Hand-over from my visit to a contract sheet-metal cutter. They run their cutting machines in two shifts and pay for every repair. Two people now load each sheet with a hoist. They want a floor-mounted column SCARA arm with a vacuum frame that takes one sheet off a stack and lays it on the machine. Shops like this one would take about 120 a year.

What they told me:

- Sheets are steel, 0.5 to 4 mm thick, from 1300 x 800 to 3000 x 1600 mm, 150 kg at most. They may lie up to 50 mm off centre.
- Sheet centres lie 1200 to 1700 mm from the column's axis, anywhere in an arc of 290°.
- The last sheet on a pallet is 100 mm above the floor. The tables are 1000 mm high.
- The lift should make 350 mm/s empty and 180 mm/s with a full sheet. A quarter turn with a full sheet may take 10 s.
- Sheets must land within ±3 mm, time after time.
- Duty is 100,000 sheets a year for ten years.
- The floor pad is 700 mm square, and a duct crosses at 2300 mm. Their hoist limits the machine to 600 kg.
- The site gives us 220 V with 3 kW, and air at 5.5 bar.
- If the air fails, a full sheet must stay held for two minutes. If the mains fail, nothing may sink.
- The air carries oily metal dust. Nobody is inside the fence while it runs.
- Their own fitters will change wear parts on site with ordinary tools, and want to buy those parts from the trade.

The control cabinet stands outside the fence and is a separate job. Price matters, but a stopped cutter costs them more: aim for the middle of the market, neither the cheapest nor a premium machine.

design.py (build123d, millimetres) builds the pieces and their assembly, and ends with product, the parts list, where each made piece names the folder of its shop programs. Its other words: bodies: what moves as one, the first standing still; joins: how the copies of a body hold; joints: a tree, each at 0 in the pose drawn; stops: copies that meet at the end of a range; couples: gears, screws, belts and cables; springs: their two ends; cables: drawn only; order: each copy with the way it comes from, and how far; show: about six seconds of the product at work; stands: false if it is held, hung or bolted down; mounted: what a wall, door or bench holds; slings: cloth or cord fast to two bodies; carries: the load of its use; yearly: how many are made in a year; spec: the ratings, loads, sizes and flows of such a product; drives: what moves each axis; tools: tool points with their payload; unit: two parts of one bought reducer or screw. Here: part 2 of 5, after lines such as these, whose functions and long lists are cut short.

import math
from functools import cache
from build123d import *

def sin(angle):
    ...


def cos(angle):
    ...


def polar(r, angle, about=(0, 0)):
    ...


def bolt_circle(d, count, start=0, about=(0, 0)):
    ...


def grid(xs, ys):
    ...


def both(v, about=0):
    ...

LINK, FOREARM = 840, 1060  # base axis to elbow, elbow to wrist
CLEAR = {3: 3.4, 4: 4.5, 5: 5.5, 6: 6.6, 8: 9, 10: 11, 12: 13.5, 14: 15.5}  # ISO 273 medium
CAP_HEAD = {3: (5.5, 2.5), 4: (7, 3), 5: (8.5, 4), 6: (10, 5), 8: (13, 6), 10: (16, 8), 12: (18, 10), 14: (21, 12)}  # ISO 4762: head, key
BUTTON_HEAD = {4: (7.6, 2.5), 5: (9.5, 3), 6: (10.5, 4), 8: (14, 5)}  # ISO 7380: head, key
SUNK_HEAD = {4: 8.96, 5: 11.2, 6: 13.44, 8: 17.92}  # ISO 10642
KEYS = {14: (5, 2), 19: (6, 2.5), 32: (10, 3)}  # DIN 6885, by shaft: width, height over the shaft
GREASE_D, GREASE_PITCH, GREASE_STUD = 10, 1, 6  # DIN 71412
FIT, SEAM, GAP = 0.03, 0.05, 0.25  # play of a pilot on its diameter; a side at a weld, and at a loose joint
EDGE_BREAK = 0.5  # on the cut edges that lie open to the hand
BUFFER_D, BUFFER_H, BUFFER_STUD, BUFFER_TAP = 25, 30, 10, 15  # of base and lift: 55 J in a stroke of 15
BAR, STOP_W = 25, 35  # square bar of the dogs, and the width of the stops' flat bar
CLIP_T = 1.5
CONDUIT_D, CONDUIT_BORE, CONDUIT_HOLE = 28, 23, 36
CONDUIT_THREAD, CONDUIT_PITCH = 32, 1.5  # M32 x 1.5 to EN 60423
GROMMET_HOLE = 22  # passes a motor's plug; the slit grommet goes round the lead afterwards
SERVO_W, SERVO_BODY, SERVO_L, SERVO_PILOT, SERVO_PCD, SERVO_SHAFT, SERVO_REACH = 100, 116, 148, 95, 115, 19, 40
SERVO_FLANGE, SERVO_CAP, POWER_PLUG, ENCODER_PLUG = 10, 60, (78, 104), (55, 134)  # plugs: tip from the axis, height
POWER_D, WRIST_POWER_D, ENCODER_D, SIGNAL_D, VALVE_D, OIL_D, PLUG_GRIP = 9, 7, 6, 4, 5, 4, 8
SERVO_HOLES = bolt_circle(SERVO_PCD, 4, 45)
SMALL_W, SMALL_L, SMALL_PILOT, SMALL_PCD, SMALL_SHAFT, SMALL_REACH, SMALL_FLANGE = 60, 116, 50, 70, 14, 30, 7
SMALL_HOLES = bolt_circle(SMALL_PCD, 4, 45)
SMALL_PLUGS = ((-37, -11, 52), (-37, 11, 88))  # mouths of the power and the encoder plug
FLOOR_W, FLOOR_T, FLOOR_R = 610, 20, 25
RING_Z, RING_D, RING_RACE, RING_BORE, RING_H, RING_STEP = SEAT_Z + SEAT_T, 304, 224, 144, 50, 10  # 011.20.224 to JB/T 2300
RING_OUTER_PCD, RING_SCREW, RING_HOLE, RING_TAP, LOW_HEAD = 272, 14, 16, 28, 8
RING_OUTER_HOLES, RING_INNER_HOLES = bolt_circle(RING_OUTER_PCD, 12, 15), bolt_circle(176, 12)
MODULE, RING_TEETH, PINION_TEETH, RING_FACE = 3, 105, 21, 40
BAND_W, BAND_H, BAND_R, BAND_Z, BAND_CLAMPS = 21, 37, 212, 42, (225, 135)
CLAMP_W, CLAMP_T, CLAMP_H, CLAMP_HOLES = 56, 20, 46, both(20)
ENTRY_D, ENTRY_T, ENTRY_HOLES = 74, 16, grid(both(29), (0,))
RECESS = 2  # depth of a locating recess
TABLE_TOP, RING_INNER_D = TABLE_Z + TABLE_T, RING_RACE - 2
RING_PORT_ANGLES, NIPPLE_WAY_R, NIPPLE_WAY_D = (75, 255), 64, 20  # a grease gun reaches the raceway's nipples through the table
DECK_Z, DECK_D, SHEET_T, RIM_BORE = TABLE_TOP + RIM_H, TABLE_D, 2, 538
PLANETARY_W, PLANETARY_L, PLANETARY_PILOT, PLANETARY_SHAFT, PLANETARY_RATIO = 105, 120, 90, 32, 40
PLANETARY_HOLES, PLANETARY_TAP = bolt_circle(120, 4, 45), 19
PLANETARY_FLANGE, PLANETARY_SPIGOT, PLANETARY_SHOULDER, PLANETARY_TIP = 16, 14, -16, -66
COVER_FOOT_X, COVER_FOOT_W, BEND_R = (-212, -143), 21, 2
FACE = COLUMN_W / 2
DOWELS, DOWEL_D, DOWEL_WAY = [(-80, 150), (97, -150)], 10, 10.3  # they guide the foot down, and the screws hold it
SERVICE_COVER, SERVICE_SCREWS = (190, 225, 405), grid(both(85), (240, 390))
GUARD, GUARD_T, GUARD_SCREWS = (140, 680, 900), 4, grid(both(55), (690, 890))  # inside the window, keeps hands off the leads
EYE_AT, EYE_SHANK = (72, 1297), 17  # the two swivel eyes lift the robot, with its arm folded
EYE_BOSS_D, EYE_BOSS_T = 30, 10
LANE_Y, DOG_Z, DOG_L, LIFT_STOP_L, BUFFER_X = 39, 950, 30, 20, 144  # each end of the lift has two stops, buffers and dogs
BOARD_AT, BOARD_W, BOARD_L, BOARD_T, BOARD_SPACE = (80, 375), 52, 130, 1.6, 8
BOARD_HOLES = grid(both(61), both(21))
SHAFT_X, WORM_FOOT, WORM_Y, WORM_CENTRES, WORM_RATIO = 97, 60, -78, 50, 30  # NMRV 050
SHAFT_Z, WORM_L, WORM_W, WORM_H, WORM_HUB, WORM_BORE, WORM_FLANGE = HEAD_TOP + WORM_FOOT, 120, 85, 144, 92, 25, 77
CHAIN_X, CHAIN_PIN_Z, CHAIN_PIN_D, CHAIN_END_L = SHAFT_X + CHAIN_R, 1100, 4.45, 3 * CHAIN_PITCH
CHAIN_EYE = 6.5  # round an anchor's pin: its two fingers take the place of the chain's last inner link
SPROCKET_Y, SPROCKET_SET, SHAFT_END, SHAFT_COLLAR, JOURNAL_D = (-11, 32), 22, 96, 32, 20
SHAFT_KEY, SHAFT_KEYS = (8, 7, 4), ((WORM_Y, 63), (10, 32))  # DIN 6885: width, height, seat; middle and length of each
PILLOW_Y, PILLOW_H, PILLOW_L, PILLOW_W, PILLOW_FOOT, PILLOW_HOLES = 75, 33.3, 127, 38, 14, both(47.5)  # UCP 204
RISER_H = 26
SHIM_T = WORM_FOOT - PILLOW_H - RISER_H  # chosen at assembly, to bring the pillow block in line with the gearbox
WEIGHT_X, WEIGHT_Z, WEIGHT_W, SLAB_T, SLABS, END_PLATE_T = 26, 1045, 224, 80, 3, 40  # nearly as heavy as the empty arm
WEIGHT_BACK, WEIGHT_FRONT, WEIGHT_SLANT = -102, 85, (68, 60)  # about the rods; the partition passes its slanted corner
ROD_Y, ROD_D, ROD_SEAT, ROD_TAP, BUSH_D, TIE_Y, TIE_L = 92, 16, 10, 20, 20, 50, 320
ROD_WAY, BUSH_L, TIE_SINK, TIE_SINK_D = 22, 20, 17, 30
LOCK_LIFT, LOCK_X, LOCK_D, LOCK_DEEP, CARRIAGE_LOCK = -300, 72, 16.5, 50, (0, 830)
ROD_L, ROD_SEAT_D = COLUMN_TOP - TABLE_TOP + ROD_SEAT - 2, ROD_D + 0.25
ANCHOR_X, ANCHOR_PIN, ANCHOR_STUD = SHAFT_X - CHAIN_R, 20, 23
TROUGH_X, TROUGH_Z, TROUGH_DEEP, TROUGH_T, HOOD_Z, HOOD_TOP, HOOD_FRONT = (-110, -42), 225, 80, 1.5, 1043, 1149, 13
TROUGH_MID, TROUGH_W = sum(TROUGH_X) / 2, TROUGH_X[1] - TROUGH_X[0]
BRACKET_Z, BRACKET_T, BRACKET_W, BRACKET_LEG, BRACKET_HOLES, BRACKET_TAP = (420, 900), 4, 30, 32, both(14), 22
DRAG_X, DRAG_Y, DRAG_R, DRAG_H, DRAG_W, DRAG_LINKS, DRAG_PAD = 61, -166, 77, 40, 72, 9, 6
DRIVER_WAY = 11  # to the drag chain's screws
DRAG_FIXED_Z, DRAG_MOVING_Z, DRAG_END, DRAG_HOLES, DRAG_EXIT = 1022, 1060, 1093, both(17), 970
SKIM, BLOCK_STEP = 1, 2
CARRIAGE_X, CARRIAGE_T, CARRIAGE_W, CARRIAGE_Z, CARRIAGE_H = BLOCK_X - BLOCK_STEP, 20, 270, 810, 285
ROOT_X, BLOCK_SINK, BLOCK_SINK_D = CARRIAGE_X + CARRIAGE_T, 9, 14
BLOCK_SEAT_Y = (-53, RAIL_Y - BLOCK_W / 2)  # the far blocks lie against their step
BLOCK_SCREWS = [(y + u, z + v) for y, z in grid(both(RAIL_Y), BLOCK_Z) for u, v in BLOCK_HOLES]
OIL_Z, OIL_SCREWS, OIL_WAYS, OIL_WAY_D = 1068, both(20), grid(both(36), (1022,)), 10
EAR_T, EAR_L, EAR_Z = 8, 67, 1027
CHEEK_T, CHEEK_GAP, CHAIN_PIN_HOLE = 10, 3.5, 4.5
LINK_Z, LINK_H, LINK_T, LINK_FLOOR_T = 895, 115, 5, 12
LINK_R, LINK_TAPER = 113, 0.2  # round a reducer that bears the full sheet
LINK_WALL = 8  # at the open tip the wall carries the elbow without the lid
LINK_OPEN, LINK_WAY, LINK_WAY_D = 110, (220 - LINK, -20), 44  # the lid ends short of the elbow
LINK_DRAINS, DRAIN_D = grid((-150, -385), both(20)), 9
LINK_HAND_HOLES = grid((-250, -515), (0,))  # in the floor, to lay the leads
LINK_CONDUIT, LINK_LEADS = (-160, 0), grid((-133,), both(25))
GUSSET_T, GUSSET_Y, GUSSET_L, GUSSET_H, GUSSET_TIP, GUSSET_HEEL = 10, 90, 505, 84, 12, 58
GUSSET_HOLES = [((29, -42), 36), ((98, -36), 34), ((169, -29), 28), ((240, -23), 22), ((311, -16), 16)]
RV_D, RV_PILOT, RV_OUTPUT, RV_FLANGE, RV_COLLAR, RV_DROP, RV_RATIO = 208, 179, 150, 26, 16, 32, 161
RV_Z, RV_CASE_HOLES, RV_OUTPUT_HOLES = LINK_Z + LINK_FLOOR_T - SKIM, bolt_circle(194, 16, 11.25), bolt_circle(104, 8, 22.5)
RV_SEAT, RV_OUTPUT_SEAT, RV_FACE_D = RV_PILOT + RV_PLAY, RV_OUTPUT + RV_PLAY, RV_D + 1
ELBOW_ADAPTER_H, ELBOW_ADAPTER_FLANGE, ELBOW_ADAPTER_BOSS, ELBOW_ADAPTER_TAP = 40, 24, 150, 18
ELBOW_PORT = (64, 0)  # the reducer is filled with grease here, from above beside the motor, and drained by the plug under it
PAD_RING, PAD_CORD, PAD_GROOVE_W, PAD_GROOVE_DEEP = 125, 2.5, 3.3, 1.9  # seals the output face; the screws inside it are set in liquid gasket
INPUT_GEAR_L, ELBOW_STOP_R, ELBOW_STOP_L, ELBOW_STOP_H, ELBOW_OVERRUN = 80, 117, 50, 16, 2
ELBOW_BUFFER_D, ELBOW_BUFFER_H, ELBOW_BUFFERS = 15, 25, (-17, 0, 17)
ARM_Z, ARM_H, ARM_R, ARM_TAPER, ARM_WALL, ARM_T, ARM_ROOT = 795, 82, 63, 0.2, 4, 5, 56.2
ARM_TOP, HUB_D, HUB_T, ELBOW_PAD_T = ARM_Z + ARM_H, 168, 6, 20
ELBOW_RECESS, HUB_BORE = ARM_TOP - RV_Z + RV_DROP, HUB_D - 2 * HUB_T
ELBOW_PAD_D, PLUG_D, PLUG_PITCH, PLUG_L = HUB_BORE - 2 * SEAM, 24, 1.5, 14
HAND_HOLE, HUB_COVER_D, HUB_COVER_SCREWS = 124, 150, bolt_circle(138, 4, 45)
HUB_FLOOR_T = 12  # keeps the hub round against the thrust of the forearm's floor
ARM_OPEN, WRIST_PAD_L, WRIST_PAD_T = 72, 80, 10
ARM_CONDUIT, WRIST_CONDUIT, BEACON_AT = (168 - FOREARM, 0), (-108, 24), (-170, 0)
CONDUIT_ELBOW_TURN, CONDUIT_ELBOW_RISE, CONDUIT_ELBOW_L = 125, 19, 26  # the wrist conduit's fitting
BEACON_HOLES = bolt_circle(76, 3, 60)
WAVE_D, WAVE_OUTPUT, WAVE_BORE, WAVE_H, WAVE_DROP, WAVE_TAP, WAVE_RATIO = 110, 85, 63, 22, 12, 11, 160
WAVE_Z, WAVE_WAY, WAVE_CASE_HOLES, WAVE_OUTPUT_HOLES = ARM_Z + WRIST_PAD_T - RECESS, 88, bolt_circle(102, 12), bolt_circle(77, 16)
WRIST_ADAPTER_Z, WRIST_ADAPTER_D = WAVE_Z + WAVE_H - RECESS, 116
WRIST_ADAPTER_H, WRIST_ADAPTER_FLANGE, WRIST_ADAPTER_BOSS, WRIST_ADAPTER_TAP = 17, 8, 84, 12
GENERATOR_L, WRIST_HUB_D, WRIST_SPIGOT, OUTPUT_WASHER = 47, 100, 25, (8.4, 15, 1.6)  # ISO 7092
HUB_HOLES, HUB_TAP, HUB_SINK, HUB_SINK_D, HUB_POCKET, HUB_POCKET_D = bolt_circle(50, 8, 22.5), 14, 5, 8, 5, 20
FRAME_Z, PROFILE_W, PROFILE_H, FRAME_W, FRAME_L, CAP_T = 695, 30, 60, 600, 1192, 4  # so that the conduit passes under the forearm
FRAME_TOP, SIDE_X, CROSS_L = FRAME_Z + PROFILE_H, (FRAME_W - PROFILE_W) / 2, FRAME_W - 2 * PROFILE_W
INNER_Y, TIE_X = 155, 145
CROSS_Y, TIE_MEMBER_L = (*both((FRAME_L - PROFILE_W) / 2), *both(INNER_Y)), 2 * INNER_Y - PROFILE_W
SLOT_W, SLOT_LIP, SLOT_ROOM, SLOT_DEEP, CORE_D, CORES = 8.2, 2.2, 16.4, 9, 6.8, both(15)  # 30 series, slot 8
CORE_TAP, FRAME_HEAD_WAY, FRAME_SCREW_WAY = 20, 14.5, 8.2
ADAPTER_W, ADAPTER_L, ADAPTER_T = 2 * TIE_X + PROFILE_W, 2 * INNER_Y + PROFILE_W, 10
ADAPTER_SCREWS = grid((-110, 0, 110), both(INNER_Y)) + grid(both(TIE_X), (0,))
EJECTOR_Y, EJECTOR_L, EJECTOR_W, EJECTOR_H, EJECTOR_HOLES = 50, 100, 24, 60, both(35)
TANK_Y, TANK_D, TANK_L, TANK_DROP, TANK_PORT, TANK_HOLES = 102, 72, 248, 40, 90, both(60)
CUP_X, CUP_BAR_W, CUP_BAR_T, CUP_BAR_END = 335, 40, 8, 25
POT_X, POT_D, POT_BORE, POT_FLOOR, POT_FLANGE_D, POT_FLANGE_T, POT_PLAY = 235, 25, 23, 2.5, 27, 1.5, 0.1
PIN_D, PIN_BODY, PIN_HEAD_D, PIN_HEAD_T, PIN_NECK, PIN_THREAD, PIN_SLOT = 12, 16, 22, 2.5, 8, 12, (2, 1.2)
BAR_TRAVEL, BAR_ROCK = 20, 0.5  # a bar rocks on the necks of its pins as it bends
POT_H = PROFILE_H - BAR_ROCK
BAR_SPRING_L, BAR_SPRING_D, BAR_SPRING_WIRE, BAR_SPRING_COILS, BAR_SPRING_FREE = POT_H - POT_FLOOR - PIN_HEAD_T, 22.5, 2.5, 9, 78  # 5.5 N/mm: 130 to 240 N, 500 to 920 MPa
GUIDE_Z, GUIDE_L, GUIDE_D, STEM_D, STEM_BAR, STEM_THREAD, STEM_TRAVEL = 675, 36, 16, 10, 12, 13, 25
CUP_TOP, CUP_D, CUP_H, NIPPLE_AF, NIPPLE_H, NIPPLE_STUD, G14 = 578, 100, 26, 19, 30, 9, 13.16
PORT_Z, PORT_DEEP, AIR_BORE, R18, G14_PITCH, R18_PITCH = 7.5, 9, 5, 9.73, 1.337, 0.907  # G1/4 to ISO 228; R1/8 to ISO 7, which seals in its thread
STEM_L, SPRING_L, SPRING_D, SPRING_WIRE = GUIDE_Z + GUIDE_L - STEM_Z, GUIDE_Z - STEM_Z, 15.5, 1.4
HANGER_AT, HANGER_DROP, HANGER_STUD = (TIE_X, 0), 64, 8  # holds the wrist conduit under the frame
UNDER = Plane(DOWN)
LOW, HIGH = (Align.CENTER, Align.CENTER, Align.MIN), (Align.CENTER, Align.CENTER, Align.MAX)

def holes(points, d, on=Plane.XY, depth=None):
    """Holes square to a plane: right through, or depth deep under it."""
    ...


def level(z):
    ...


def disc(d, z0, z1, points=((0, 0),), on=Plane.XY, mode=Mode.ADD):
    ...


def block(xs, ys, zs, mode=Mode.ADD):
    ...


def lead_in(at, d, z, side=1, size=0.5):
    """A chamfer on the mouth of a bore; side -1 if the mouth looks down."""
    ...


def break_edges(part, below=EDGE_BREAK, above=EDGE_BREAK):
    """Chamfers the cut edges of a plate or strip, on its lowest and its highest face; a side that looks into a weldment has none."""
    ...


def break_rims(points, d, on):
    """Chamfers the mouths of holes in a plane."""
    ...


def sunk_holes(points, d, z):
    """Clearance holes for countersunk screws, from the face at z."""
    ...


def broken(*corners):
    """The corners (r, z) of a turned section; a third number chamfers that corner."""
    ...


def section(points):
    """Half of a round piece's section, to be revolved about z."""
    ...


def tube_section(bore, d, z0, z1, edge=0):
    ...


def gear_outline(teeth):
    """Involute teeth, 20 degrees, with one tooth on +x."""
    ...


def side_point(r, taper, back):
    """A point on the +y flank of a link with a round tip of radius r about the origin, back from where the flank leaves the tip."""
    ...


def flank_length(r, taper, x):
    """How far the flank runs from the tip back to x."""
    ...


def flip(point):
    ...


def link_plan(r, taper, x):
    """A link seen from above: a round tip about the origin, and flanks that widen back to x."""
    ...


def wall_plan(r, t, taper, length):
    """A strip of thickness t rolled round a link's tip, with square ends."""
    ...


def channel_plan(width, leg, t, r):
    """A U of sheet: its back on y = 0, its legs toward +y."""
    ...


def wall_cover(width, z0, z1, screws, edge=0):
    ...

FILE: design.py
def make_service_cover():
    return wall_cover(*SERVICE_COVER, SERVICE_SCREWS)


GUARD_HOLES = [(y, z - GUARD[1]) for y, z in GUARD_SCREWS]


def make_window_guard():
    width, z0, z1 = GUARD
    with BuildPart() as p:
        with BuildSketch():
            RectangleRounded(width, z1 - z0, 4, align=(Align.CENTER, Align.MIN))
        extrude(amount=GUARD_T)
        holes(GUARD_HOLES, 4)
    return p.part


def make_eye_boss():
    with BuildPart() as p:
        disc(EYE_BOSS_D, 0, EYE_BOSS_T)
        holes([(0, 0)], 10)
    return p.part


LIFT_STOP_HOLE = (BUFFER_X - FACE - STOP_W / 2, 0)


def make_lift_stop():
    with BuildPart() as p:
        Box(STOP_W, BAR, LIFT_STOP_L, align=HIGH)
        holes([LIFT_STOP_HOLE], 8)
    return p.part


TROUGH_SCREWS = grid((TROUGH_DEEP - BRACKET_TAP,), [z - TROUGH_Z for z in BRACKET_Z])
TROUGH_CHAIN_SCREWS = [(FACE + TROUGH_DEEP + DRAG_Y + v, DRAG_FIXED_Z - TROUGH_Z) for v in DRAG_HOLES]


def make_trough():
    with BuildPart() as p:
        extrude(channel_plan(TROUGH_W, TROUGH_DEEP, TROUGH_T, BEND_R), HOOD_Z - TROUGH_Z)
        holes(TROUGH_SCREWS, CLEAR[4], Plane.YZ)
        holes(TROUGH_CHAIN_SCREWS, CLEAR[5], Plane.YZ.offset(TROUGH_W / 2), 2 * TROUGH_T)
        holes(TROUGH_CHAIN_SCREWS, DRIVER_WAY, Plane.YZ.offset(TROUGH_T - TROUGH_W / 2), TROUGH_T)
    return p.part


HOOD_W, HOOD_H, HOOD_RELIEF = HOOD_FRONT - TROUGH_X[0], HOOD_TOP - HOOD_Z, 1


def make_hood():
    """A tray with three flanges, open below and toward the column."""
    corner = BEND_R + TROUGH_T + HOOD_RELIEF
    with BuildPart() as p:
        extrude(channel_plan(HOOD_W, TROUGH_DEEP, TROUGH_T, BEND_R), HOOD_H - corner)
        with BuildSketch(Plane.YZ):
            with Locations((TROUGH_DEEP, HOOD_H / 2)):
                RectangleRounded(2 * TROUGH_DEEP, HOOD_H, BEND_R + TROUGH_T)
                RectangleRounded(2 * (TROUGH_DEEP - TROUGH_T), HOOD_H - 2 * TROUGH_T, BEND_R, mode=Mode.SUBTRACT)
            with Locations((0, HOOD_H)):
                Rectangle(2 * TROUGH_DEEP, HOOD_H, mode=Mode.INTERSECT)
        extrude(amount=HOOD_W / 2 - corner, both=True)
    return p.part


BRACKET_SPAN, BRACKET_R = TROUGH_W - 2 * TROUGH_T, BRACKET_T


def make_trough_bracket():
    with BuildPart() as p:
        extrude(channel_plan(BRACKET_SPAN, BRACKET_LEG, BRACKET_T, BRACKET_R), BRACKET_W / 2, both=True)
        holes(grid(BRACKET_HOLES, (0,)), CLEAR[5], Plane.XZ)
        holes([(BRACKET_TAP, 0)], 4, Plane.YZ)
    return p.part


def make_junction_board():
    with BuildPart() as p:
        with BuildSketch():
            Rectangle(BOARD_L, BOARD_W)
        extrude(amount=BOARD_T)
        holes(BOARD_HOLES, 3.2)
    return p.part


# ---- Lift drive and counterweight
SHAFT_START, SHAFT_SEAT = WORM_Y - WORM_HUB / 2 + 1, (WORM_BORE - 0.02) / 2
LIFT_SHAFT = broken((0, SHAFT_START), (SHAFT_SEAT, SHAFT_START, 1), (SHAFT_SEAT, WORM_Y + WORM_HUB / 2), (SHAFT_COLLAR / 2, WORM_Y + WORM_HUB / 2, 0.5), (SHAFT_COLLAR / 2, SPROCKET_Y[0], 0.5), (SHAFT_SEAT, SPROCKET_Y[0]), (SHAFT_SEAT, SPROCKET_Y[1] + 1, 1), (JOURNAL_D / 2, SPROCKET_Y[1] + 1), (JOURNAL_D / 2, SHAFT_END, 1), (0, SHAFT_END))
SHAFT_TAP = 18


def make_lift_shaft():
    """Along z; the keys lie on +x."""
    with BuildPart() as p:
        revolve(section(LIFT_SHAFT), Axis.Z)
        with BuildSketch(Plane.YZ.offset(WORM_BORE / 2 - SHAFT_KEY[2])):
            for middle, length in SHAFT_KEYS:
                with Locations((0, middle)):
                    SlotOverall(length, SHAFT_KEY[0], rotation=90)
        extrude(amount=SHAFT_KEY[1], mode=Mode.SUBTRACT)
        holes([(0, 0)], 8, UNDER.offset(-SHAFT_START), SHAFT_TAP)
    return p.part


def make_bearing_riser():
    with BuildPart() as p:
        Box(PILLOW_L, PILLOW_W, RISER_H, align=LOW)
        holes(grid(PILLOW_HOLES, (0,)), CLEAR[10])
    return p.part


def make_guide_rod():
    with BuildPart() as p:
        Cylinder(ROD_D / 2, ROD_L, align=HIGH)
        holes([(0, 0)], 8, depth=ROD_TAP)
    return p.part


def weight_plan(*slanted):
    """The counterweight from above; the back corners on those sides (-1 near, 1 far) are cut off."""
    half, (along, across) = WEIGHT_W / 2, WEIGHT_SLANT
    near, far = [[(WEIGHT_BACK + along, s * half), (WEIGHT_BACK, s * (half - across))] if s in slanted else [(WEIGHT_BACK, s * half)] for s in (-1, 1)]
    with BuildSketch() as s:
        Polygon((WEIGHT_FRONT, -half), (WEIGHT_FRONT, half), *far, *near[::-1], align=None)
        fillet(s.vertices(), 10)
    return s.sketch


LOCK_FACE, LOCK_AT = Plane((0, WEIGHT_W / 2, 0), (-1, 0, 0), (0, 1, 0)), (WEIGHT_X - LOCK_X, SLAB_T / 2)


def make_weight_slab():
    with BuildPart() as p:
        extrude(weight_plan(-1), SLAB_T)
        holes(grid((0,), both(ROD_Y)), ROD_WAY)
        holes(grid((0,), both(TIE_Y)), CLEAR[12])
        holes([LOCK_AT], LOCK_D, LOCK_FACE, LOCK_DEEP)
    return p.part


def make_weight_end_plate():
    """The lower one is turned over; the tie rods' nuts are sunk."""
    with BuildPart() as p:
        extrude(weight_plan(-1, 1), END_PLATE_T)
        holes(grid((0,), both(ROD_Y)), BUSH_D)
        holes(grid((0,), both(TIE_Y)), CLEAR[12])
        holes(grid((0,), both(TIE_Y)), TIE_SINK_D, level(END_PLATE_T), TIE_SINK)
        holes([(ANCHOR_X - WEIGHT_X, 0)], 12)
    return p.part


# ---- Carriage and first link


def on_carriage(points):
    return [(y, z - CARRIAGE_Z) for y, z in points]


def make_carriage_plate():
    """The blocks' seats lie on z = 0's side, whose chamfer is deep enough to outlast their milling."""
    with BuildPart() as p:
        with BuildSketch():
            RectangleRounded(CARRIAGE_W, CARRIAGE_H, 4, align=(Align.CENTER, Align.MIN))
        extrude(amount=CARRIAGE_T)
        break_edges(p, BLOCK_STEP + EDGE_BREAK)
        for ys in ((-CARRIAGE_W, BLOCK_SEAT_Y[0]), (BLOCK_SEAT_Y[1], CARRIAGE_W)):
            block(ys, (0, CARRIAGE_H), (0, BLOCK_STEP), Mode.SUBTRACT)
        holes(on_carriage(BLOCK_SCREWS), CLEAR[8])
        holes(on_carriage(BLOCK_SCREWS), BLOCK_SINK_D, level(CARRIAGE_T), BLOCK_SINK)
        holes(on_carriage(OIL_WAYS), OIL_WAY_D)
        holes(on_carriage([CARRIAGE_LOCK]), LOCK_D)
        for points, d in ((BLOCK_SCREWS, BLOCK_SINK_D), (OIL_WAYS, OIL_WAY_D), ([CARRIAGE_LOCK], LOCK_D)):
            break_rims(on_carriage(points), d, level(CARRIAGE_T))
        holes(on_carriage(grid(OIL_SCREWS, (OIL_Z,))), 5)
    return p.part


def make_chain_cheek():
    """About the chain's pin; its flat top keeps the next link from folding over, and it hooks over the carriage plate's edge."""
    back, front, top = CARRIAGE_X - CHAIN_X, ROOT_X - CHAIN_X, CARRIAGE_Z + CARRIAGE_H - CHAIN_PIN_Z
    with BuildPart() as p:
        with BuildSketch():
            Polygon(*broken((back, -45), (back, top), (front, top), (front, CHAIN_EYE, 4), (-CHAIN_EYE, CHAIN_EYE), (-CHAIN_EYE, -CHAIN_EYE), (10, -45)), align=None)
        extrude(amount=CHEEK_T)
        holes([(0, 0)], CHAIN_PIN_HOLE)
    return p.part


def make_carriage_dog():
    with BuildPart() as p:
        Box(BAR, BAR, DOG_L, align=LOW)
    return p.part


EAR_HOLES = [(DRAG_Y + v + CARRIAGE_W / 2, DRAG_MOVING_Z - EAR_Z) for v in DRAG_HOLES]


def make_chain_ear():
    with BuildPart() as p:
        with BuildSketch() as s:
            Rectangle(EAR_L, CARRIAGE_Z + CARRIAGE_H - EAR_Z, align=(Align.MAX, Align.MIN))
            fillet(s.vertices().group_by(Axis.X)[0], 4)
        extrude(amount=EAR_T)
        holes(EAR_HOLES, CLEAR[5])
    return p.part


LINK_FLANK, LINK_INSIDE = flank_length(LINK_R - LINK_WALL, LINK_TAPER, ROOT_X - LINK), LINK_R - LINK_WALL - SEAM


def make_link_wall():
    with BuildPart() as p:
        extrude(wall_plan(LINK_R, LINK_WALL, LINK_TAPER, LINK_FLANK), LINK_H, (0, 0, 1))
        break_edges(p)
    return p.part


LINK_COVER_SCREWS = [(x + u, y + v) for x, y in LINK_HAND_HOLES for u, v in HUB_COVER_SCREWS]


def make_link_floor():
    """Its tip is faced and bored for the elbow reducer."""
    with BuildPart() as p:
        extrude(link_plan(LINK_INSIDE, LINK_TAPER, ROOT_X - LINK), LINK_FLOOR_T, (0, 0, 1))
        holes([LINK_WAY], LINK_WAY_D)
        holes(LINK_DRAINS, DRAIN_D)
        break_edges(p, above=0)
        holes([(0, 0)], RV_FACE_D, level(LINK_FLOOR_T), SKIM)
        holes([(0, 0)], RV_SEAT)
        lead_in((0, 0), RV_SEAT, LINK_FLOOR_T - SKIM)
        holes(RV_CASE_HOLES, 8)
        holes(LINK_HAND_HOLES, HAND_HOLE)
        holes(LINK_COVER_SCREWS, 4)
    return p.part


def make_link_lid():
    with BuildPart() as p:
        with BuildSketch():
            add(link_plan(LINK_INSIDE, LINK_TAPER, ROOT_X - LINK))
            with Locations((-LINK_OPEN, 0)):
                Rectangle(LINK, LINK, align=(Align.MIN, Align.CENTER), mode=Mode.SUBTRACT)
        extrude(amount=LINK_T, dir=(0, 0, 1))
        break_edges(p, below=0)
        holes([LINK_CONDUIT], CONDUIT_HOLE)
        holes(LINK_LEADS, GROMMET_HOLE)
    return p.part


def make_link_bulkhead():
    half = side_point(LINK_INSIDE, LINK_TAPER, flank_length(LINK_INSIDE, LINK_TAPER, -LINK_OPEN))[1]
    with BuildPart() as p:
        with BuildSketch():
            Rectangle(2 * half, LINK_H - LINK_FLOOR_T - LINK_T, align=(Align.CENTER, Align.MIN))
        extrude(amount=LINK_T)
    return p.part


LINK_STOP_FACE, LINK_STOP_HOLES = Plane.XZ.offset(BAR / 2), grid(ELBOW_BUFFERS, (ELBOW_STOP_H / 2,))


def make_link_stop():
    """Welded under the link on three sides; the fourth carries three buffers."""
    with BuildPart() as p:
        Box(ELBOW_STOP_L, BAR, ELBOW_STOP_H, align=LOW)
        holes(LINK_STOP_HOLES, 4, LINK_STOP_FACE, BUFFER_TAP)
    return p.part


def make_gusset():
    with BuildPart() as p:
        with BuildSketch():
            with BuildLine():
                Polyline((GUSSET_L, -GUSSET_TIP), (GUSSET_L, 0), (0, 0), (0, -GUSSET_H), (GUSSET_HEEL, -GUSSET_H))
                RadiusArc((GUSSET_HEEL, -GUSSET_H), (GUSSET_L, -GUSSET_TIP), 2500)
            make_face()
        extrude(amount=GUSSET_T, dir=(0, 0, 1))
        for at, d in GUSSET_HOLES:
            holes([at], d)
        break_edges(p)
    return p.part


def adapter_section(d, flange, boss, height, bore, collar, recess):
    """A motor adapter: a recess for the reducer's collar below, the motor's pilot bore above."""
    return broken(((collar + FIT) / 2, 0, 0.5), (d / 2, 0, 0.5), (d / 2, flange, 0.5), (boss / 2, flange), (boss / 2, height, 1), ((bore + FIT) / 2, height, 0.5), ((bore + FIT) / 2, recess, 0.5), ((collar + FIT) / 2, recess))


ELBOW_ADAPTER = adapter_section(RV_D, ELBOW_ADAPTER_FLANGE, ELBOW_ADAPTER_BOSS, ELBOW_ADAPTER_H, SERVO_PILOT, RV_PILOT, RV_COLLAR + 1)


def make_elbow_adapter():
    with BuildPart() as p:
        revolve(section(ELBOW_ADAPTER), Axis.Z)
        holes(RV_CASE_HOLES, CLEAR[8])
        holes(SERVO_HOLES, 8, level(ELBOW_ADAPTER_H), ELBOW_ADAPTER_TAP)
        holes([ELBOW_PORT], GREASE_D)
    return p.part


# ---- Forearm: its long pieces lie about the wrist axis
ARM_FLANK, ARM_INSIDE = flank_length(ARM_R - ARM_WALL, ARM_TAPER, ARM_ROOT - FOREARM), ARM_R - ARM_WALL - SEAM


def make_forearm_hub():
    with BuildPart() as p:
        revolve(section(tube_section(HUB_BORE, HUB_D, 0, ARM_H)), Axis.Z)
    return p.part


PAD_SEAT, PAD_GROOVE = ELBOW_PAD_T - ELBOW_RECESS, both(PAD_GROOVE_W, PAD_RING + PAD_CORD)


def make_elbow_pad():
    with BuildPart() as p:
        revolve(section(tube_section(PLUG_D, ELBOW_PAD_D, 0, ELBOW_PAD_T)), Axis.Z)
        holes([(0, 0)], RV_OUTPUT_SEAT, level(ELBOW_PAD_T), ELBOW_RECESS)
        lead_in((0, 0), RV_OUTPUT_SEAT, ELBOW_PAD_T)
        revolve(section(tube_section(*PAD_GROOVE, PAD_SEAT - PAD_GROOVE_DEEP, PAD_SEAT)), Axis.Z, mode=Mode.SUBTRACT)
        holes(RV_OUTPUT_HOLES, CLEAR[10])
    return p.part


def make_hub_floor():
    with BuildPart() as p:
        with BuildSketch():
            Circle(HUB_BORE / 2 - SEAM)
            Circle(HAND_HOLE / 2, mode=Mode.SUBTRACT)
        extrude(amount=HUB_FLOOR_T)
        holes(HUB_COVER_SCREWS, 4)
    return p.part


def make_hub_cover():
    """The same disc closes the first link's hand holes."""
    with BuildPart() as p:
        disc(HUB_COVER_D, 0, SHEET_T)
        holes(HUB_COVER_SCREWS, CLEAR[4])
    return p.part


def make_forearm_wall():
    with BuildPart() as p:
        extrude(wall_plan(ARM_R, ARM_WALL, ARM_TAPER, ARM_FLANK), ARM_H, (0, 0, 1))
        break_edges(p)
    return p.part


def forearm_plan(short):
    """Between the walls, from the hub to that far short of the wrist axis."""
    with BuildSketch() as s:
        add(link_plan(ARM_INSIDE, ARM_TAPER, ARM_ROOT + 4 - FOREARM))
        with Locations((-FOREARM, 0)):
            Circle(HUB_D / 2 + SEAM, mode=Mode.SUBTRACT)
        with Locations((-short, 0)):
            Rectangle(FOREARM, FOREARM, align=(Align.MIN, Align.CENTER), mode=Mode.SUBTRACT)
    return s.sketch


def make_forearm_floor():
    with BuildPart() as p:
        extrude(forearm_plan(WRIST_PAD_L), ARM_T, (0, 0, 1))
        break_edges(p, above=0)
    return p.part


BEACON_SCREWS = [(BEACON_AT[0] + x, BEACON_AT[1] + y) for x, y in BEACON_HOLES]


def make_forearm_lid():
    with BuildPart() as p:
        extrude(forearm_plan(ARM_OPEN), ARM_T, (0, 0, 1))
        break_edges(p, below=0)
        holes([ARM_CONDUIT], CONDUIT_HOLE)
        holes([WRIST_CONDUIT], CONDUIT_THREAD)
        holes([BEACON_AT], GROMMET_HOLE)
        holes(BEACON_SCREWS, 4)
    return p.part


def make_wrist_pad():
    with BuildPart() as p:
        extrude(link_plan(ARM_INSIDE, ARM_TAPER, -WRIST_PAD_L), WRIST_PAD_T, (0, 0, 1))
        holes([(0, 0)], WAVE_D + FIT, level(WRIST_PAD_T), RECESS)
        holes([(0, 0)], WAVE_WAY)
        holes(WAVE_CASE_HOLES, 4)
    return p.part


def make_elbow_stop():
    with BuildPart() as p:
        Box(ELBOW_STOP_L, BAR, ELBOW_STOP_H, align=LOW)
    return p.part


WRIST_ADAPTER = adapter_section(WRIST_ADAPTER_D, WRIST_ADAPTER_FLANGE, WRIST_ADAPTER_BOSS, WRIST_ADAPTER_H, SMALL_PILOT, WAVE_D, RECESS)


def make_wrist_adapter():
    with BuildPart() as p:
        revolve(section(WRIST_ADAPTER), Axis.Z)
        holes(WAVE_CASE_HOLES, CLEAR[4])
        holes(SMALL_HOLES, 5, level(WRIST_ADAPTER_H), WRIST_ADAPTER_TAP)
    return p.part


# ---- Suction frame
WRIST_HUB_H = WAVE_Z - WAVE_DROP - FRAME_TOP - ADAPTER_T + RECESS
HUB_SEAT = WRIST_HUB_H - RECESS
WRIST_HUB = broken((0, -4), ((WRIST_SPIGOT - FIT) / 2, -4, 0.5), ((WRIST_SPIGOT - FIT) / 2, 0), (WRIST_HUB_D / 2, 0, 0.5), (WRIST_HUB_D / 2, WRIST_HUB_H, 1), ((WAVE_OUTPUT + FIT) / 2, WRIST_HUB_H, 0.5), ((WAVE_OUTPUT + FIT) / 2, HUB_SEAT), (0, HUB_SEAT))


def make_wrist_hub():
    """It closes the reducer from below; the pocket clears the wave generator's screw."""
    with BuildPart() as p:
        revolve(section(WRIST_HUB), Axis.Z)
        holes([(0, 0)], HUB_POCKET_D, level(HUB_SEAT), HUB_POCKET)
        holes(WAVE_OUTPUT_HOLES, CLEAR[4])
        holes(WAVE_OUTPUT_HOLES, HUB_SINK_D, UNDER, HUB_SINK)
        holes(HUB_HOLES, 8, UNDER, HUB_TAP)
    return p.part


EJECTOR_SCREWS, TANK_SCREWS = grid(EJECTOR_HOLES, both(EJECTOR_Y)), grid(TANK_HOLES, both(TANK_Y))
PLATE_SCREWS = [(ADAPTER_SCREWS, 6), (EJECTOR_SCREWS, 4), (TANK_SCREWS, 5)]


def make_adapter_plate():
    """Its screws are sunk, so that nothing on the frame comes nearer the forearm than the wrist conduit is thick."""
    with BuildPart() as p:
        with BuildSketch():
            RectangleRounded(ADAPTER_W, ADAPTER_L, 4)
        extrude(amount=ADAPTER_T)
        break_edges(p)
        holes([(0, 0)], WRIST_SPIGOT)
        holes(HUB_HOLES, CLEAR[8])
        for points, d in PLATE_SCREWS:
            sunk_holes(points, d, ADAPTER_T)
    return p.part

def profile_corners():
    """The 30 x 60 profile: its outline with six slots, and its hollows."""
    half, neck, room, floor = PROFILE_W / 2, SLOT_W / 2, SLOT_ROOM / 2, SLOT_ROOM / 2 - 4.5
    flank = [(half, neck), (half - SLOT_LIP, neck), (half - SLOT_LIP, room), (half - 4.5, room), (half - SLOT_DEEP, floor)]
    slot = [flip(c) for c in flank] + flank[::-1]
    corner = [(half, half - 1), (half - 1, half)]

    def turned(points, angle, y):
        return [(u * cos(angle) - v * sin(angle), y + u * sin(angle) + v * cos(angle)) for u, v in points]

    end = [c for angle in (0, 90) for c in turned(slot + corner, angle, CORES[1])] + turned(slot, 180, CORES[1])
    web = [(half - 2, 4.5), (half - 5.5, 4.5), (3, 9.5)]
    web = web + [(-x, y) for x, y in web[::-1]]
    return end + [(-x, -y) for x, y in end], [bolt_circle(CORE_D, 24, 0, (0, y)) for y in CORES] + [web + [flip(c) for c in web[::-1]]]


def profile():
    outline, hollows = profile_corners()
    with BuildSketch() as s:
        Polygon(*outline, align=None)
        Polygon(*hollows[-1], align=None, mode=Mode.SUBTRACT)
        with Locations(*grid((0,), CORES)):
            Circle(CORE_D / 2, mode=Mode.SUBTRACT)
    return s.sketch


PROFILE_SIDE, PROFILE_TOP = Plane((PROFILE_W / 2, 0, 0), (0, 1, 0), (1, 0, 0)), Plane.ZX.offset(PROFILE_H / 2)


def profile_member(length, crossings=(), tapped=True, pots=()):
    """A length of profile along z, with tapped cores, holes from +x for the screws of members that meet it, and seats from +y for spring pots."""
    with BuildPart() as p:
        extrude(profile(), length / 2, both=True)
        for end in (Plane.XY, UNDER) if tapped else ():
            holes(grid((0,), CORES), 8, end.offset(length / 2), CORE_TAP)
        if crossings:
            holes(grid(CORES, crossings), FRAME_SCREW_WAY, PROFILE_SIDE)
            holes(grid(CORES, crossings), FRAME_HEAD_WAY, PROFILE_SIDE, SLOT_DEEP)
        if pots:
            holes(grid(pots, (0,)), POT_D + POT_PLAY, PROFILE_TOP)
            holes(grid(pots, (0,)), POT_FLANGE_D + POT_PLAY, PROFILE_TOP, POT_FLANGE_T)
    return p.part


def make_long_member():
    return profile_member(FRAME_L, CROSS_Y, tapped=False)


def make_end_member():
    return profile_member(CROSS_L, pots=both(POT_X))


def make_inner_member():
    return profile_member(CROSS_L, both(TIE_X), pots=both(POT_X))


def make_tie_member():
    return profile_member(TIE_MEMBER_L)


def make_cup_bar():
    with BuildPart() as p:
        with BuildSketch():
            SlotOverall(2 * (CUP_X + CUP_BAR_END), CUP_BAR_W)
        extrude(amount=CUP_BAR_T)
        break_edges(p)
        holes(grid(both(CUP_X), (0,)), GUIDE_D + 0.5)
        holes(grid(both(POT_X), (0,)), CLEAR[PIN_NECK])
    return p.part


POT_HOLE, POT_NECK = PIN_D + 0.2, POT_H - POT_FLANGE_T
SPRING_POT = broken((POT_HOLE / 2, 0), (POT_D / 2, 0, 0.5), (POT_D / 2, POT_NECK), (POT_FLANGE_D / 2, POT_NECK), (POT_FLANGE_D / 2, POT_H), (POT_BORE / 2, POT_H), (POT_BORE / 2, POT_FLOOR), (POT_HOLE / 2, POT_FLOOR))


def make_spring_pot():
    with BuildPart() as p:
        revolve(section(SPRING_POT), Axis.Z)
    return p.part


PIN_FOOT, PIN_TOP = CUP_BAR_T + BAR_ROCK, CUP_BAR_T + PROFILE_H
PIN_STEP = PIN_FOOT + POT_FLOOR + BAR_TRAVEL
BAR_PIN = broken(
    (0, -PIN_THREAD), (3, -PIN_THREAD, 0.6), (3, -1.5), (2.3, -1.5), (2.3, 0), (PIN_NECK / 2, 0), (PIN_NECK / 2, PIN_FOOT), (PIN_D / 2, PIN_FOOT, 0.3), (PIN_D / 2, PIN_STEP),
    (PIN_BODY / 2, PIN_STEP), (PIN_BODY / 2, PIN_TOP - PIN_HEAD_T), (PIN_HEAD_D / 2, PIN_TOP - PIN_HEAD_T), (PIN_HEAD_D / 2, PIN_TOP), (0, PIN_TOP),
)


def make_bar_pin():
    """z = 0 is the underside of its bar: M6 below, a neck in the bar, a step that ends its travel, and a slotted head on the spring."""
    with BuildPart() as p:
        revolve(section(BAR_PIN), Axis.Z)
        block(both(PIN_HEAD_D), both(PIN_SLOT[0] / 2), (PIN_TOP - PIN_SLOT[1], PIN_TOP), Mode.SUBTRACT)
    return p.part


def make_bar_spring():
    with BuildPart() as p:
        revolve(section(tube_section(BAR_SPRING_D - 2 * BAR_SPRING_WIRE, BAR_SPRING_D, 0, BAR_SPRING_L)), Axis.Z)
    return p.part


STEM_GUIDE = broken((STEM_D / 2, 0), (GUIDE_D / 2, 0, 1), (GUIDE_D / 2, GUIDE_L, 1), (STEM_D / 2, GUIDE_L))


def make_stem_guide():
    """Threaded M16 x 1.5 over its length: two nuts set the cup's height."""
    with BuildPart() as p:
        revolve(section(STEM_GUIDE), Axis.Z)
    return p.part


STEM_R, STEM_FOOT = (STEM_D - 0.06) / 2, 10
STEM = broken((0, -STEM_FOOT), (4, -STEM_FOOT, 0.8), (4, -2), (3.1, -2), (3.1, 0), (STEM_BAR / 2, 0), (STEM_BAR / 2, SPRING_L - STEM_TRAVEL), (STEM_R, SPRING_L - STEM_TRAVEL), (STEM_R, STEM_L), (3.1, STEM_L), (3.1, STEM_L + 2), (4, STEM_L + 2), (4, STEM_L + STEM_THREAD, 0.8), (0, STEM_L + STEM_THREAD))


def make_stem():
    """M8 at both ends, each with its relief; the shoulder ends its travel."""
    with BuildPart() as p:
        revolve(section(STEM), Axis.Z)
    return p.part


NIPPLE_END = broken((0, -NIPPLE_STUD), (G14 / 2, -NIPPLE_STUD, 1), (G14 / 2, -2), (5.6, -2), (5.6, 0), (0, 0))
NIPPLE_TAP, NIPPLE_AIR = 14, 18


def make_cup_adapter():
    """G1/4 into the cup, M8 for the stem, and an Rp1/8 vacuum port in one flat."""
    with BuildPart() as p:
        with BuildSketch():
            RegularPolygon(NIPPLE_AF / 2, 6, major_radius=False)
        extrude(amount=NIPPLE_H)
        revolve(section(NIPPLE_END), Axis.Z)
        holes([(0, 0)], AIR_BORE, UNDER.offset(NIPPLE_STUD), NIPPLE_AIR)
        holes([(0, 0)], 8, level(NIPPLE_H), NIPPLE_TAP)
        holes([(0, PORT_Z)], R18, Plane.XZ.offset(NIPPLE_AF / 2), PORT_DEEP)
    return p.part


def make_stem_spring():
    with BuildPart() as p:
        revolve(section(tube_section(SPRING_D - 2 * SPRING_WIRE, SPRING_D, 0, SPRING_L)), Axis.Z)
    return p.part


# ---- Bought: fasteners


def socket(key, top, depth):
    with BuildSketch(level(top)) as s:
        RegularPolygon(key / 2, 6, major_radius=False)
    extrude(s.sketch, -depth, mode=Mode.SUBTRACT)


@cache
def make_cap_screw(d, length):
    head, key = CAP_HEAD[d]
    with BuildPart() as p:
        revolve(section(broken((0, -length), (d / 2, -length, 0.4), (d / 2, 0), (head / 2, 0), (head / 2, d, d / 10), (0, d))), Axis.Z)
        socket(key, d, 0.55 * d)
    return p.part


def make_low_head_screw(d, length, key):
    """DIN 7984."""
    head = CAP_HEAD[d][0]
    with BuildPart() as p:
        revolve(section(broken((0, -length), (d / 2, -length, 0.6), (d / 2, 0), (head / 2, 0), (head / 2, LOW_HEAD, 1), (0, LOW_HEAD))), Axis.Z)
        socket(key, LOW_HEAD, 5.3)
    return p.part


@cache
def make_button_screw(d, length):
    head, key = BUTTON_HEAD[d]
    with BuildPart() as p:
        revolve(section([(0, -length), (d / 2, -length), (d / 2, 0), (head / 2, 0), (head / 2, 0.1 * d), (0.44 * head, 0.28 * d), (0.65 * key, 0.55 * d), (0, 0.55 * d)]), Axis.Z)
        socket(key, 0.55 * d, 0.35 * d)
    return p.part


@cache
def make_sunk_screw(d, length):
    head = SUNK_HEAD[d]
    with BuildPart() as p:
        revolve(section([(0, -length), (d / 2, -length), (d / 2, (d - head) / 2), (head / 2, 0), (0, 0)]), Axis.Z)
        socket(BUTTON_HEAD[d][1], 0, 0.45 * d)
    return p.part


def make_set_screw(d, length):
    with BuildPart() as p:
        revolve(section(broken((0, -length), (d / 2, -length, 0.6), (d / 2, 0), (0, 0))), Axis.Z)
        socket(d / 2, 0, d / 2)
    return p.part


def make_screw_plug():
    """DIN 908."""
    with BuildPart() as p:
        revolve(section(broken((0, -PLUG_L), (PLUG_D / 2, -PLUG_L, 1), (PLUG_D / 2, 0), (14.5, 0), (14.5, 4, 0.5), (0, 4))), Axis.Z)
        socket(12, 4, 7.5)
    return p.part


def make_grease_nipple():
    """DIN 71412 C: a taper thread under z = 0, and a head that looks along +x."""
    with BuildPart() as p:
        disc(GREASE_D, -GREASE_STUD, 1)
        block(both(5.5), both(5.5), (1, 13))
        for d, x in ((4.5, 9), (6.5, 14)):
            disc(d, x - 4, x, [(0, 8)], Plane.YZ)
        disc(2, 0, 14, [(0, 8)], Plane.YZ, Mode.SUBTRACT)
        disc(3, -GREASE_STUD, 10, mode=Mode.SUBTRACT)
    return p.part


def make_straight_nipple():
    """DIN 71412 A: a taper thread under z = 0."""
    with BuildPart() as p:
        disc(GREASE_D, -GREASE_STUD, 1)
        with BuildSketch(level(1)):
            RegularPolygon(5.5, 6, major_radius=False)
        extrude(amount=4)
        revolve(section(broken((0, 5), (2.25, 5), (2.25, 8), (3.25, 9), (3.25, 12.5, 1), (0, 12.5))), Axis.Z)
        holes([(0, 0)], 2)
    return p.part


@cache
def make_nut(d, flats, height, collar=0):
    with BuildPart() as p:
        with BuildSketch():
            RegularPolygon(flats / 2, 6, major_radius=False)
        extrude(amount=height)
        if collar:
            disc(0.9 * flats, height, height + collar)
        holes([(0, 0)], d)
    return p.part


@cache
def make_washer(bore, outside, t):
    with BuildPart() as p:
        revolve(section(tube_section(bore, outside, 0, t)), Axis.Z)
    return p.part


def make_dowel():
    with BuildPart() as p:
        revolve(section(broken((0, 0), (DOWEL_D / 2, 0, 1), (DOWEL_D / 2, 30, 1), (0, 30))), Axis.Z)
    return p.part


@cache
def make_threaded_rod(d, length):
    with BuildPart() as p:
        disc(d, -length, 0)
    return p.part


def make_shim():
    """Its slot opens toward -y."""
    with BuildPart() as p:
        block(both(15), both(17.5), (0, SHIM_T))
        block(both(CLEAR[10] / 2), (-17.5, 0), (0, SHIM_T), Mode.SUBTRACT)
        holes([(0, 0)], CLEAR[10])
    return p.part


def make_o_ring(bore, cord):
    with BuildPart() as p:
        Torus((bore + cord) / 2, cord / 2)
    return p.part


def clip_loop(bore):
    """Where a P-clip holds its leads: beside its screw, and off the wall."""
    return (-bore / 2 - CLIP_T - 5.5, bore / 2 + CLIP_T)


@cache
def make_p_clip(bore):
    """On the wall z = 0, about its screw; the leads run along y."""
    loop = clip_loop(bore)
    with BuildPart() as p:
        block((loop[0], 5), both(5), (0, CLIP_T))
        disc(bore + 2 * CLIP_T, -5, 5, [loop], Plane.XZ)
        holes([loop], bore, Plane.XZ)
        holes([(0, 0)], CLEAR[4])
    return p.part


def make_conduit_hanger():
    """Hung under z = 0 by its stud; the conduit runs along x."""
    with BuildPart() as p:
        disc(CONDUIT_D + 8, -8, 8, [(0, -HANGER_DROP)], Plane.YZ)
        disc(12, -HANGER_DROP, 0)
        disc(6, 0, HANGER_STUD)
        holes([(0, -HANGER_DROP)], CONDUIT_D + GAP, Plane.YZ)
    return p.part


CONDUIT_MOUTH = Pos(0, 0, CONDUIT_ELBOW_RISE) * Rot(0, 45, 0) * Pos(0, 0, CONDUIT_ELBOW_L)


def make_conduit_elbow():
    """Screwed into a wall under z = 0, and set by its lock nut; it leans 45 degrees toward +x, and latches in the conduit's corrugation."""
    with BuildPart() as p:
        with BuildLine() as way:
            FilletPolyline((0, 0, -8), (0, 0, CONDUIT_ELBOW_RISE), CONDUIT_MOUTH.position, radius=30)
        with BuildSketch(level(-8)):
            Circle(CONDUIT_THREAD / 2)
            Circle(CONDUIT_BORE / 2, mode=Mode.SUBTRACT)
        sweep(path=way.line)
        with BuildSketch():
            RegularPolygon(18, 6, major_radius=False)
            Circle(CONDUIT_BORE / 2 + 1, mode=Mode.SUBTRACT)
        extrude(amount=5)
        disc(CONDUIT_D + 8, -12, 0, on=Plane(CONDUIT_MOUTH))
        holes([(0, 0)], CONDUIT_BORE, Plane(CONDUIT_MOUTH), 12)
        holes([(0, 0)], CONDUIT_D + GAP, Plane(CONDUIT_MOUTH), 10)
    return p.part


def make_lead_clamp():
    """Stands on z = 0 and grips the band of leads, which runs along y; its screws draw its halves together."""
    with BuildPart() as p:
        with BuildSketch(Plane.XZ):
            RectangleRounded(CLAMP_W, CLAMP_H, 1, align=(Align.CENTER, Align.MIN))
            with Locations((0, BAND_Z - FLOOR_T)):
                RectangleRounded(BAND_W, BAND_H, 3, mode=Mode.SUBTRACT)
        extrude(amount=CLAMP_T / 2, both=True)
        holes(grid(CLAMP_HOLES, (0,)), CLEAR[6])
    return p.part


def make_lead_entry():
    """Hung under z = 0; its insert grips the band of leads."""
    with BuildPart() as p:
        with BuildSketch():
            Circle(ENTRY_D / 2)
            RectangleRounded(BAND_W, BAND_H, 3, mode=Mode.SUBTRACT)
        extrude(amount=-ENTRY_T)
        holes(ENTRY_HOLES, 5)
    return p.part


@cache
def make_spacer(d, flats, length, stud):
    """Hexagon spacer, a stud below and a tapped hole above."""
    with BuildPart() as p:
        with BuildSketch():
            RegularPolygon(flats / 2, 6, major_radius=False)
        extrude(amount=length)
        disc(d, -stud, 0)
        holes([(0, 0)], d, level(length), min(10, length - 2))
    return p.part


@cache
def make_key(length):
    with BuildPart() as p:
        with BuildSketch():
            SlotOverall(length, SHAFT_KEY[0], rotation=90)
        extrude(amount=SHAFT_KEY[1])
    return p.part


def make_slot_nut():
    """Under the lips of a slot that runs along x; z = 0 is the profile's face."""
    with BuildPart() as p:
        with BuildSketch(Plane.YZ):
            flank = [(3.9, -0.7), (3.9, -SLOT_LIP), (7.8, -SLOT_LIP), (7.8, -4.3), (4.2, -7.9)]
            Polygon(*flank, *[(-u, v) for u, v in flank[::-1]], align=None)
        extrude(amount=9, both=True)
        holes([(0, 0)], 6)
    return p.part


def make_eye_bolt():
    """Its ring swivels into the line of the sling."""
    with BuildPart() as p:
        revolve(section([(0, -EYE_SHANK), (5, -EYE_SHANK), (5, 0), (12.5, 0), (12.5, 3), (7, 9), (0, 9)]), Axis.Z)
        with Locations(Pos(0, 0, 22.5) * Rot(90, 0, 0)):
            Torus(16, 4.5, rotation=(0, 0, 90))
    return p.part


def make_buffer(d, height, stud):
    with BuildPart() as p:
        revolve(section(broken((0, -BUFFER_STUD), (stud / 2, -BUFFER_STUD), (stud / 2, 0), (d / 2, 0), (d / 2, height, 1.5), (0, height))), Axis.Z)
    return p.part


@cache
def make_grommet(hole, bore, wall):
    """In a wall that lies under z = 0."""
    r, lip, barb = hole / 2, hole / 2 + 2.5, hole / 2 + 0.8
    with BuildPart() as p:
        revolve(section(broken((bore / 2, -wall - 2), (r - 0.5, -wall - 2), (barb, -wall - 0.5), (barb, -wall), (r, -wall), (r, 0), (lip, 0), (lip, 2, 1.2), (bore / 2, 2))), Axis.Z)
    return p.part


# ---- Bought: servo motors; the mounting face is z = 0 and the shaft points down


def key_on_shaft(d, z0, z1, mode=Mode.ADD):
    """The key that a unit's shaft comes with, or its way in a hub."""
    width, height = KEYS[d]
    block((0, d / 2 + height), both(width / 2), (z0, z1), mode)


def keyed_bore(d, z0, z1):
    disc(d, z0, z1, mode=Mode.SUBTRACT)
    key_on_shaft(d, z0, z1, Mode.SUBTRACT)


def motor_plan(width, pcd, relief):
    """A motor's body: square, with the corners relieved for its screws and flutes along its sides."""
    with BuildSketch() as s:
        Rectangle(width, width)
        with PolarLocations(pcd / 2 + relief / 2, 4, 45):
            RectangleRounded(3 * relief, 2.6 * relief, 0.9 * relief, mode=Mode.SUBTRACT)
        with Locations(*grid(both(width / 2), both(0.14 * width)), *grid(both(0.14 * width), both(width / 2))):
            Rectangle(width / 25, width / 25, mode=Mode.SUBTRACT)
    return s.sketch


def make_servo_stator():
    with BuildPart() as p:
        with BuildSketch():
            RectangleRounded(SERVO_W, SERVO_W, 8)
        extrude(amount=SERVO_FLANGE)
        extrude(motor_plan(SERVO_W - 2, SERVO_PCD, 8), SERVO_BODY)
        disc(SERVO_PILOT, -3, 0)
        disc(SERVO_CAP, SERVO_BODY, SERVO_L)
        for (tip, z), d, lead in ((POWER_PLUG, 20, POWER_D), (ENCODER_PLUG, 15, ENCODER_D)):
            disc(d, 0, tip, [(0, z)], Plane.XZ)
            holes([(0, z)], lead, Plane.XZ.offset(tip), PLUG_GRIP)
        revolve(section([(0, -3), (10.05, -3), (10.05, 14), (26.5, 14), (26.5, 82), (36, 82), (36, 106), (10.05, 106), (10.05, 120), (24, 120), (24, 143), (0, 143)]), Axis.Z, mode=Mode.SUBTRACT)
        holes(SERVO_HOLES, CLEAR[8])
    return p.part


def make_servo_rotor():
    with BuildPart() as p:
        revolve(section([(0, -SERVO_REACH), (SERVO_SHAFT / 2, -SERVO_REACH), (SERVO_SHAFT / 2, -3), (10, -3), (10, 14.1), (26, 14.1), (26, 81.9), (10, 81.9), (10, 118), (4, 118), (4, 136), (0, 136)]), Axis.Z)
        key_on_shaft(SERVO_SHAFT, 3 - SERVO_REACH, -10)
        holes([(0, 0)], 6, UNDER.offset(SERVO_REACH), 16)
    return p.part


def make_brake(bore, d, z0, z1):
    with BuildPart() as p:
        revolve(section(tube_section(bore, d, z0, z1)), Axis.Z)
    return p.part


@cache
def make_encoder():
    with BuildPart() as p:
        revolve(section([(4.2, 0), (22, 0), (22, 13), (20, 13), (20, 20), (0, 20), (0, 17), (4.2, 17)]), Axis.Z)
    return p.part


def make_wrist_servo_stator():
    with BuildPart() as p:
        with BuildSketch():
            RectangleRounded(SMALL_W, SMALL_W, 5)
        extrude(amount=SMALL_FLANGE)
        extrude(motor_plan(SMALL_W - 1, SMALL_PCD, 5), SMALL_L)
        disc(SMALL_PILOT, -3, 0)
        for (x, y, z), lead in zip(SMALL_PLUGS, (WRIST_POWER_D, ENCODER_D)):
            block((x - 6, 2 - SMALL_W / 2), both(7, y), (z, z + 22))
            disc(lead, z, z + PLUG_GRIP, [(x, y)], mode=Mode.SUBTRACT)
        revolve(section([(0, -3), (7.55, -3), (7.55, 12), (17.9, 12), (17.9, 62), (24, 62), (24, 84), (7.55, 84), (7.55, 90), (23, 90), (23, 112), (0, 112)]), Axis.Z, mode=Mode.SUBTRACT)
        holes(SMALL_HOLES, CLEAR[5])
    return p.part


def make_wrist_servo_rotor():
    with BuildPart() as p:
        revolve(section([(0, -SMALL_REACH), (SMALL_SHAFT / 2, -SMALL_REACH), (SMALL_SHAFT / 2, -3), (7.5, -3), (7.5, 12.1), (17.5, 12.1), (17.5, 61.9), (7.5, 61.9), (7.5, 88), (4, 88), (4, 106), (0, 106)]), Axis.Z)
        key_on_shaft(SMALL_SHAFT, 2 - SMALL_REACH, -10)
        holes([(0, 0)], 5, UNDER.offset(SMALL_REACH), 14)
    return p.part


# ---- Bought: slewing ring and reducers
BALL_D, BALL_Z, BALLS = 20, 30, 28
RING_PORTS = [Plane((*polar(RING_BORE / 2, a), BALL_Z), (0, 0, 1), (*polar(-1, a), 0)) for a in RING_PORT_ANGLES]  # grease the raceway


def make_slewing_outer_ring():
    with BuildPart() as p:
        revolve(section(tube_section(RING_RACE + 2, RING_D, 0, RING_H)), Axis.Z)
        with Locations((0, 0, BALL_Z)):
            Torus(RING_RACE / 2, BALL_D / 2 + 0.15, mode=Mode.SUBTRACT)
        holes(RING_OUTER_HOLES, RING_HOLE)
        with BuildSketch(level(RING_H)):
            add(gear_outline(RING_TEETH))
            Circle(RING_D / 2, mode=Mode.SUBTRACT)
        extrude(amount=RING_FACE, dir=(0, 0, -1))
    return p.part


def make_slewing_inner_ring():
    """With its row of balls, and the lip seal that runs on the outer ring."""
    with BuildPart() as p:
        revolve(section(tube_section(RING_BORE, RING_INNER_D, RING_STEP, RING_H + RING_STEP, 1)), Axis.Z)
        with Locations((0, 0, BALL_Z)), PolarLocations(RING_RACE / 2, BALLS, 5):
            Sphere(BALL_D / 2, rotation=(0, -90, 0))
        revolve(section(tube_section(RING_INNER_D - 2, RING_RACE + 10, RING_H + 0.1, RING_H + 3)), Axis.Z)
        holes(RING_INNER_HOLES, RING_SCREW, level(RING_H + RING_STEP), RING_TAP)
        for port in RING_PORTS:
            holes([(0, 0)], GREASE_D, port.offset(1), GREASE_STUD + 4)
    return p.part


def make_planetary_case():
    with BuildPart() as p:
        with BuildSketch():
            RectangleRounded(PLANETARY_W, PLANETARY_W, 8)
        extrude(amount=PLANETARY_FLANGE)
        disc(PLANETARY_PILOT, -PLANETARY_SPIGOT, 0)
        disc(SERVO_W, PLANETARY_FLANGE, PLANETARY_L - 20)
        with BuildSketch(level(PLANETARY_L - 20)):
            RectangleRounded(SERVO_W, SERVO_W, 8)
        extrude(amount=20)
        revolve(section([(0, -PLANETARY_SPIGOT), (22.55, -PLANETARY_SPIGOT), (22.55, 24), (42, 24), (42, 76), (17.05, 76), (17.05, 108), (19, 108), (19, PLANETARY_L - 4), (SERVO_PILOT / 2 + 0.02, PLANETARY_L - 4), (SERVO_PILOT / 2 + 0.02, PLANETARY_L), (0, PLANETARY_L)]), Axis.Z, mode=Mode.SUBTRACT)
        holes(PLANETARY_HOLES, CLEAR[8], level(PLANETARY_FLANGE), PLANETARY_FLANGE)
        holes(SERVO_HOLES, 8, level(PLANETARY_L), 16)
    return p.part


def make_planetary_output():
    """Shaft and planet carrier."""
    with BuildPart() as p:
        revolve(section(broken((0, PLANETARY_TIP), (PLANETARY_SHAFT / 2, PLANETARY_TIP, 1), (PLANETARY_SHAFT / 2, PLANETARY_SHOULDER), (22.5, PLANETARY_SHOULDER), (22.5, 24.1), (41, 24.1), (41, 68), (7, 68), (7, 44), (0, 44))), Axis.Z)
        key_on_shaft(PLANETARY_SHAFT, PLANETARY_TIP + 2, PLANETARY_SHOULDER - 2)
        holes([(0, 0)], 8, UNDER.offset(-PLANETARY_TIP), 19)
    return p.part


def make_planetary_input():
    """Sun gear and motor hub."""
    with BuildPart() as p:
        revolve(section([(0, 46), (6, 46), (6, 69), (22, 69), (22, 75.9), (17, 75.9), (17, 108.1), (18.5, 108.1), (18.5, PLANETARY_L - 6), (0, PLANETARY_L - 6)]), Axis.Z)
        keyed_bore(SERVO_SHAFT, PLANETARY_L - SERVO_REACH, PLANETARY_L)
    return p.part


WORM_AXIS = Plane((0, WORM_CENTRES, 0), (0, 1, 0), (-1, 0, 0))  # toward the motor
WORM_PLUG_AT, WORM_PLUG_Z, WORM_CAP_D = (-5, 65), 36, 47
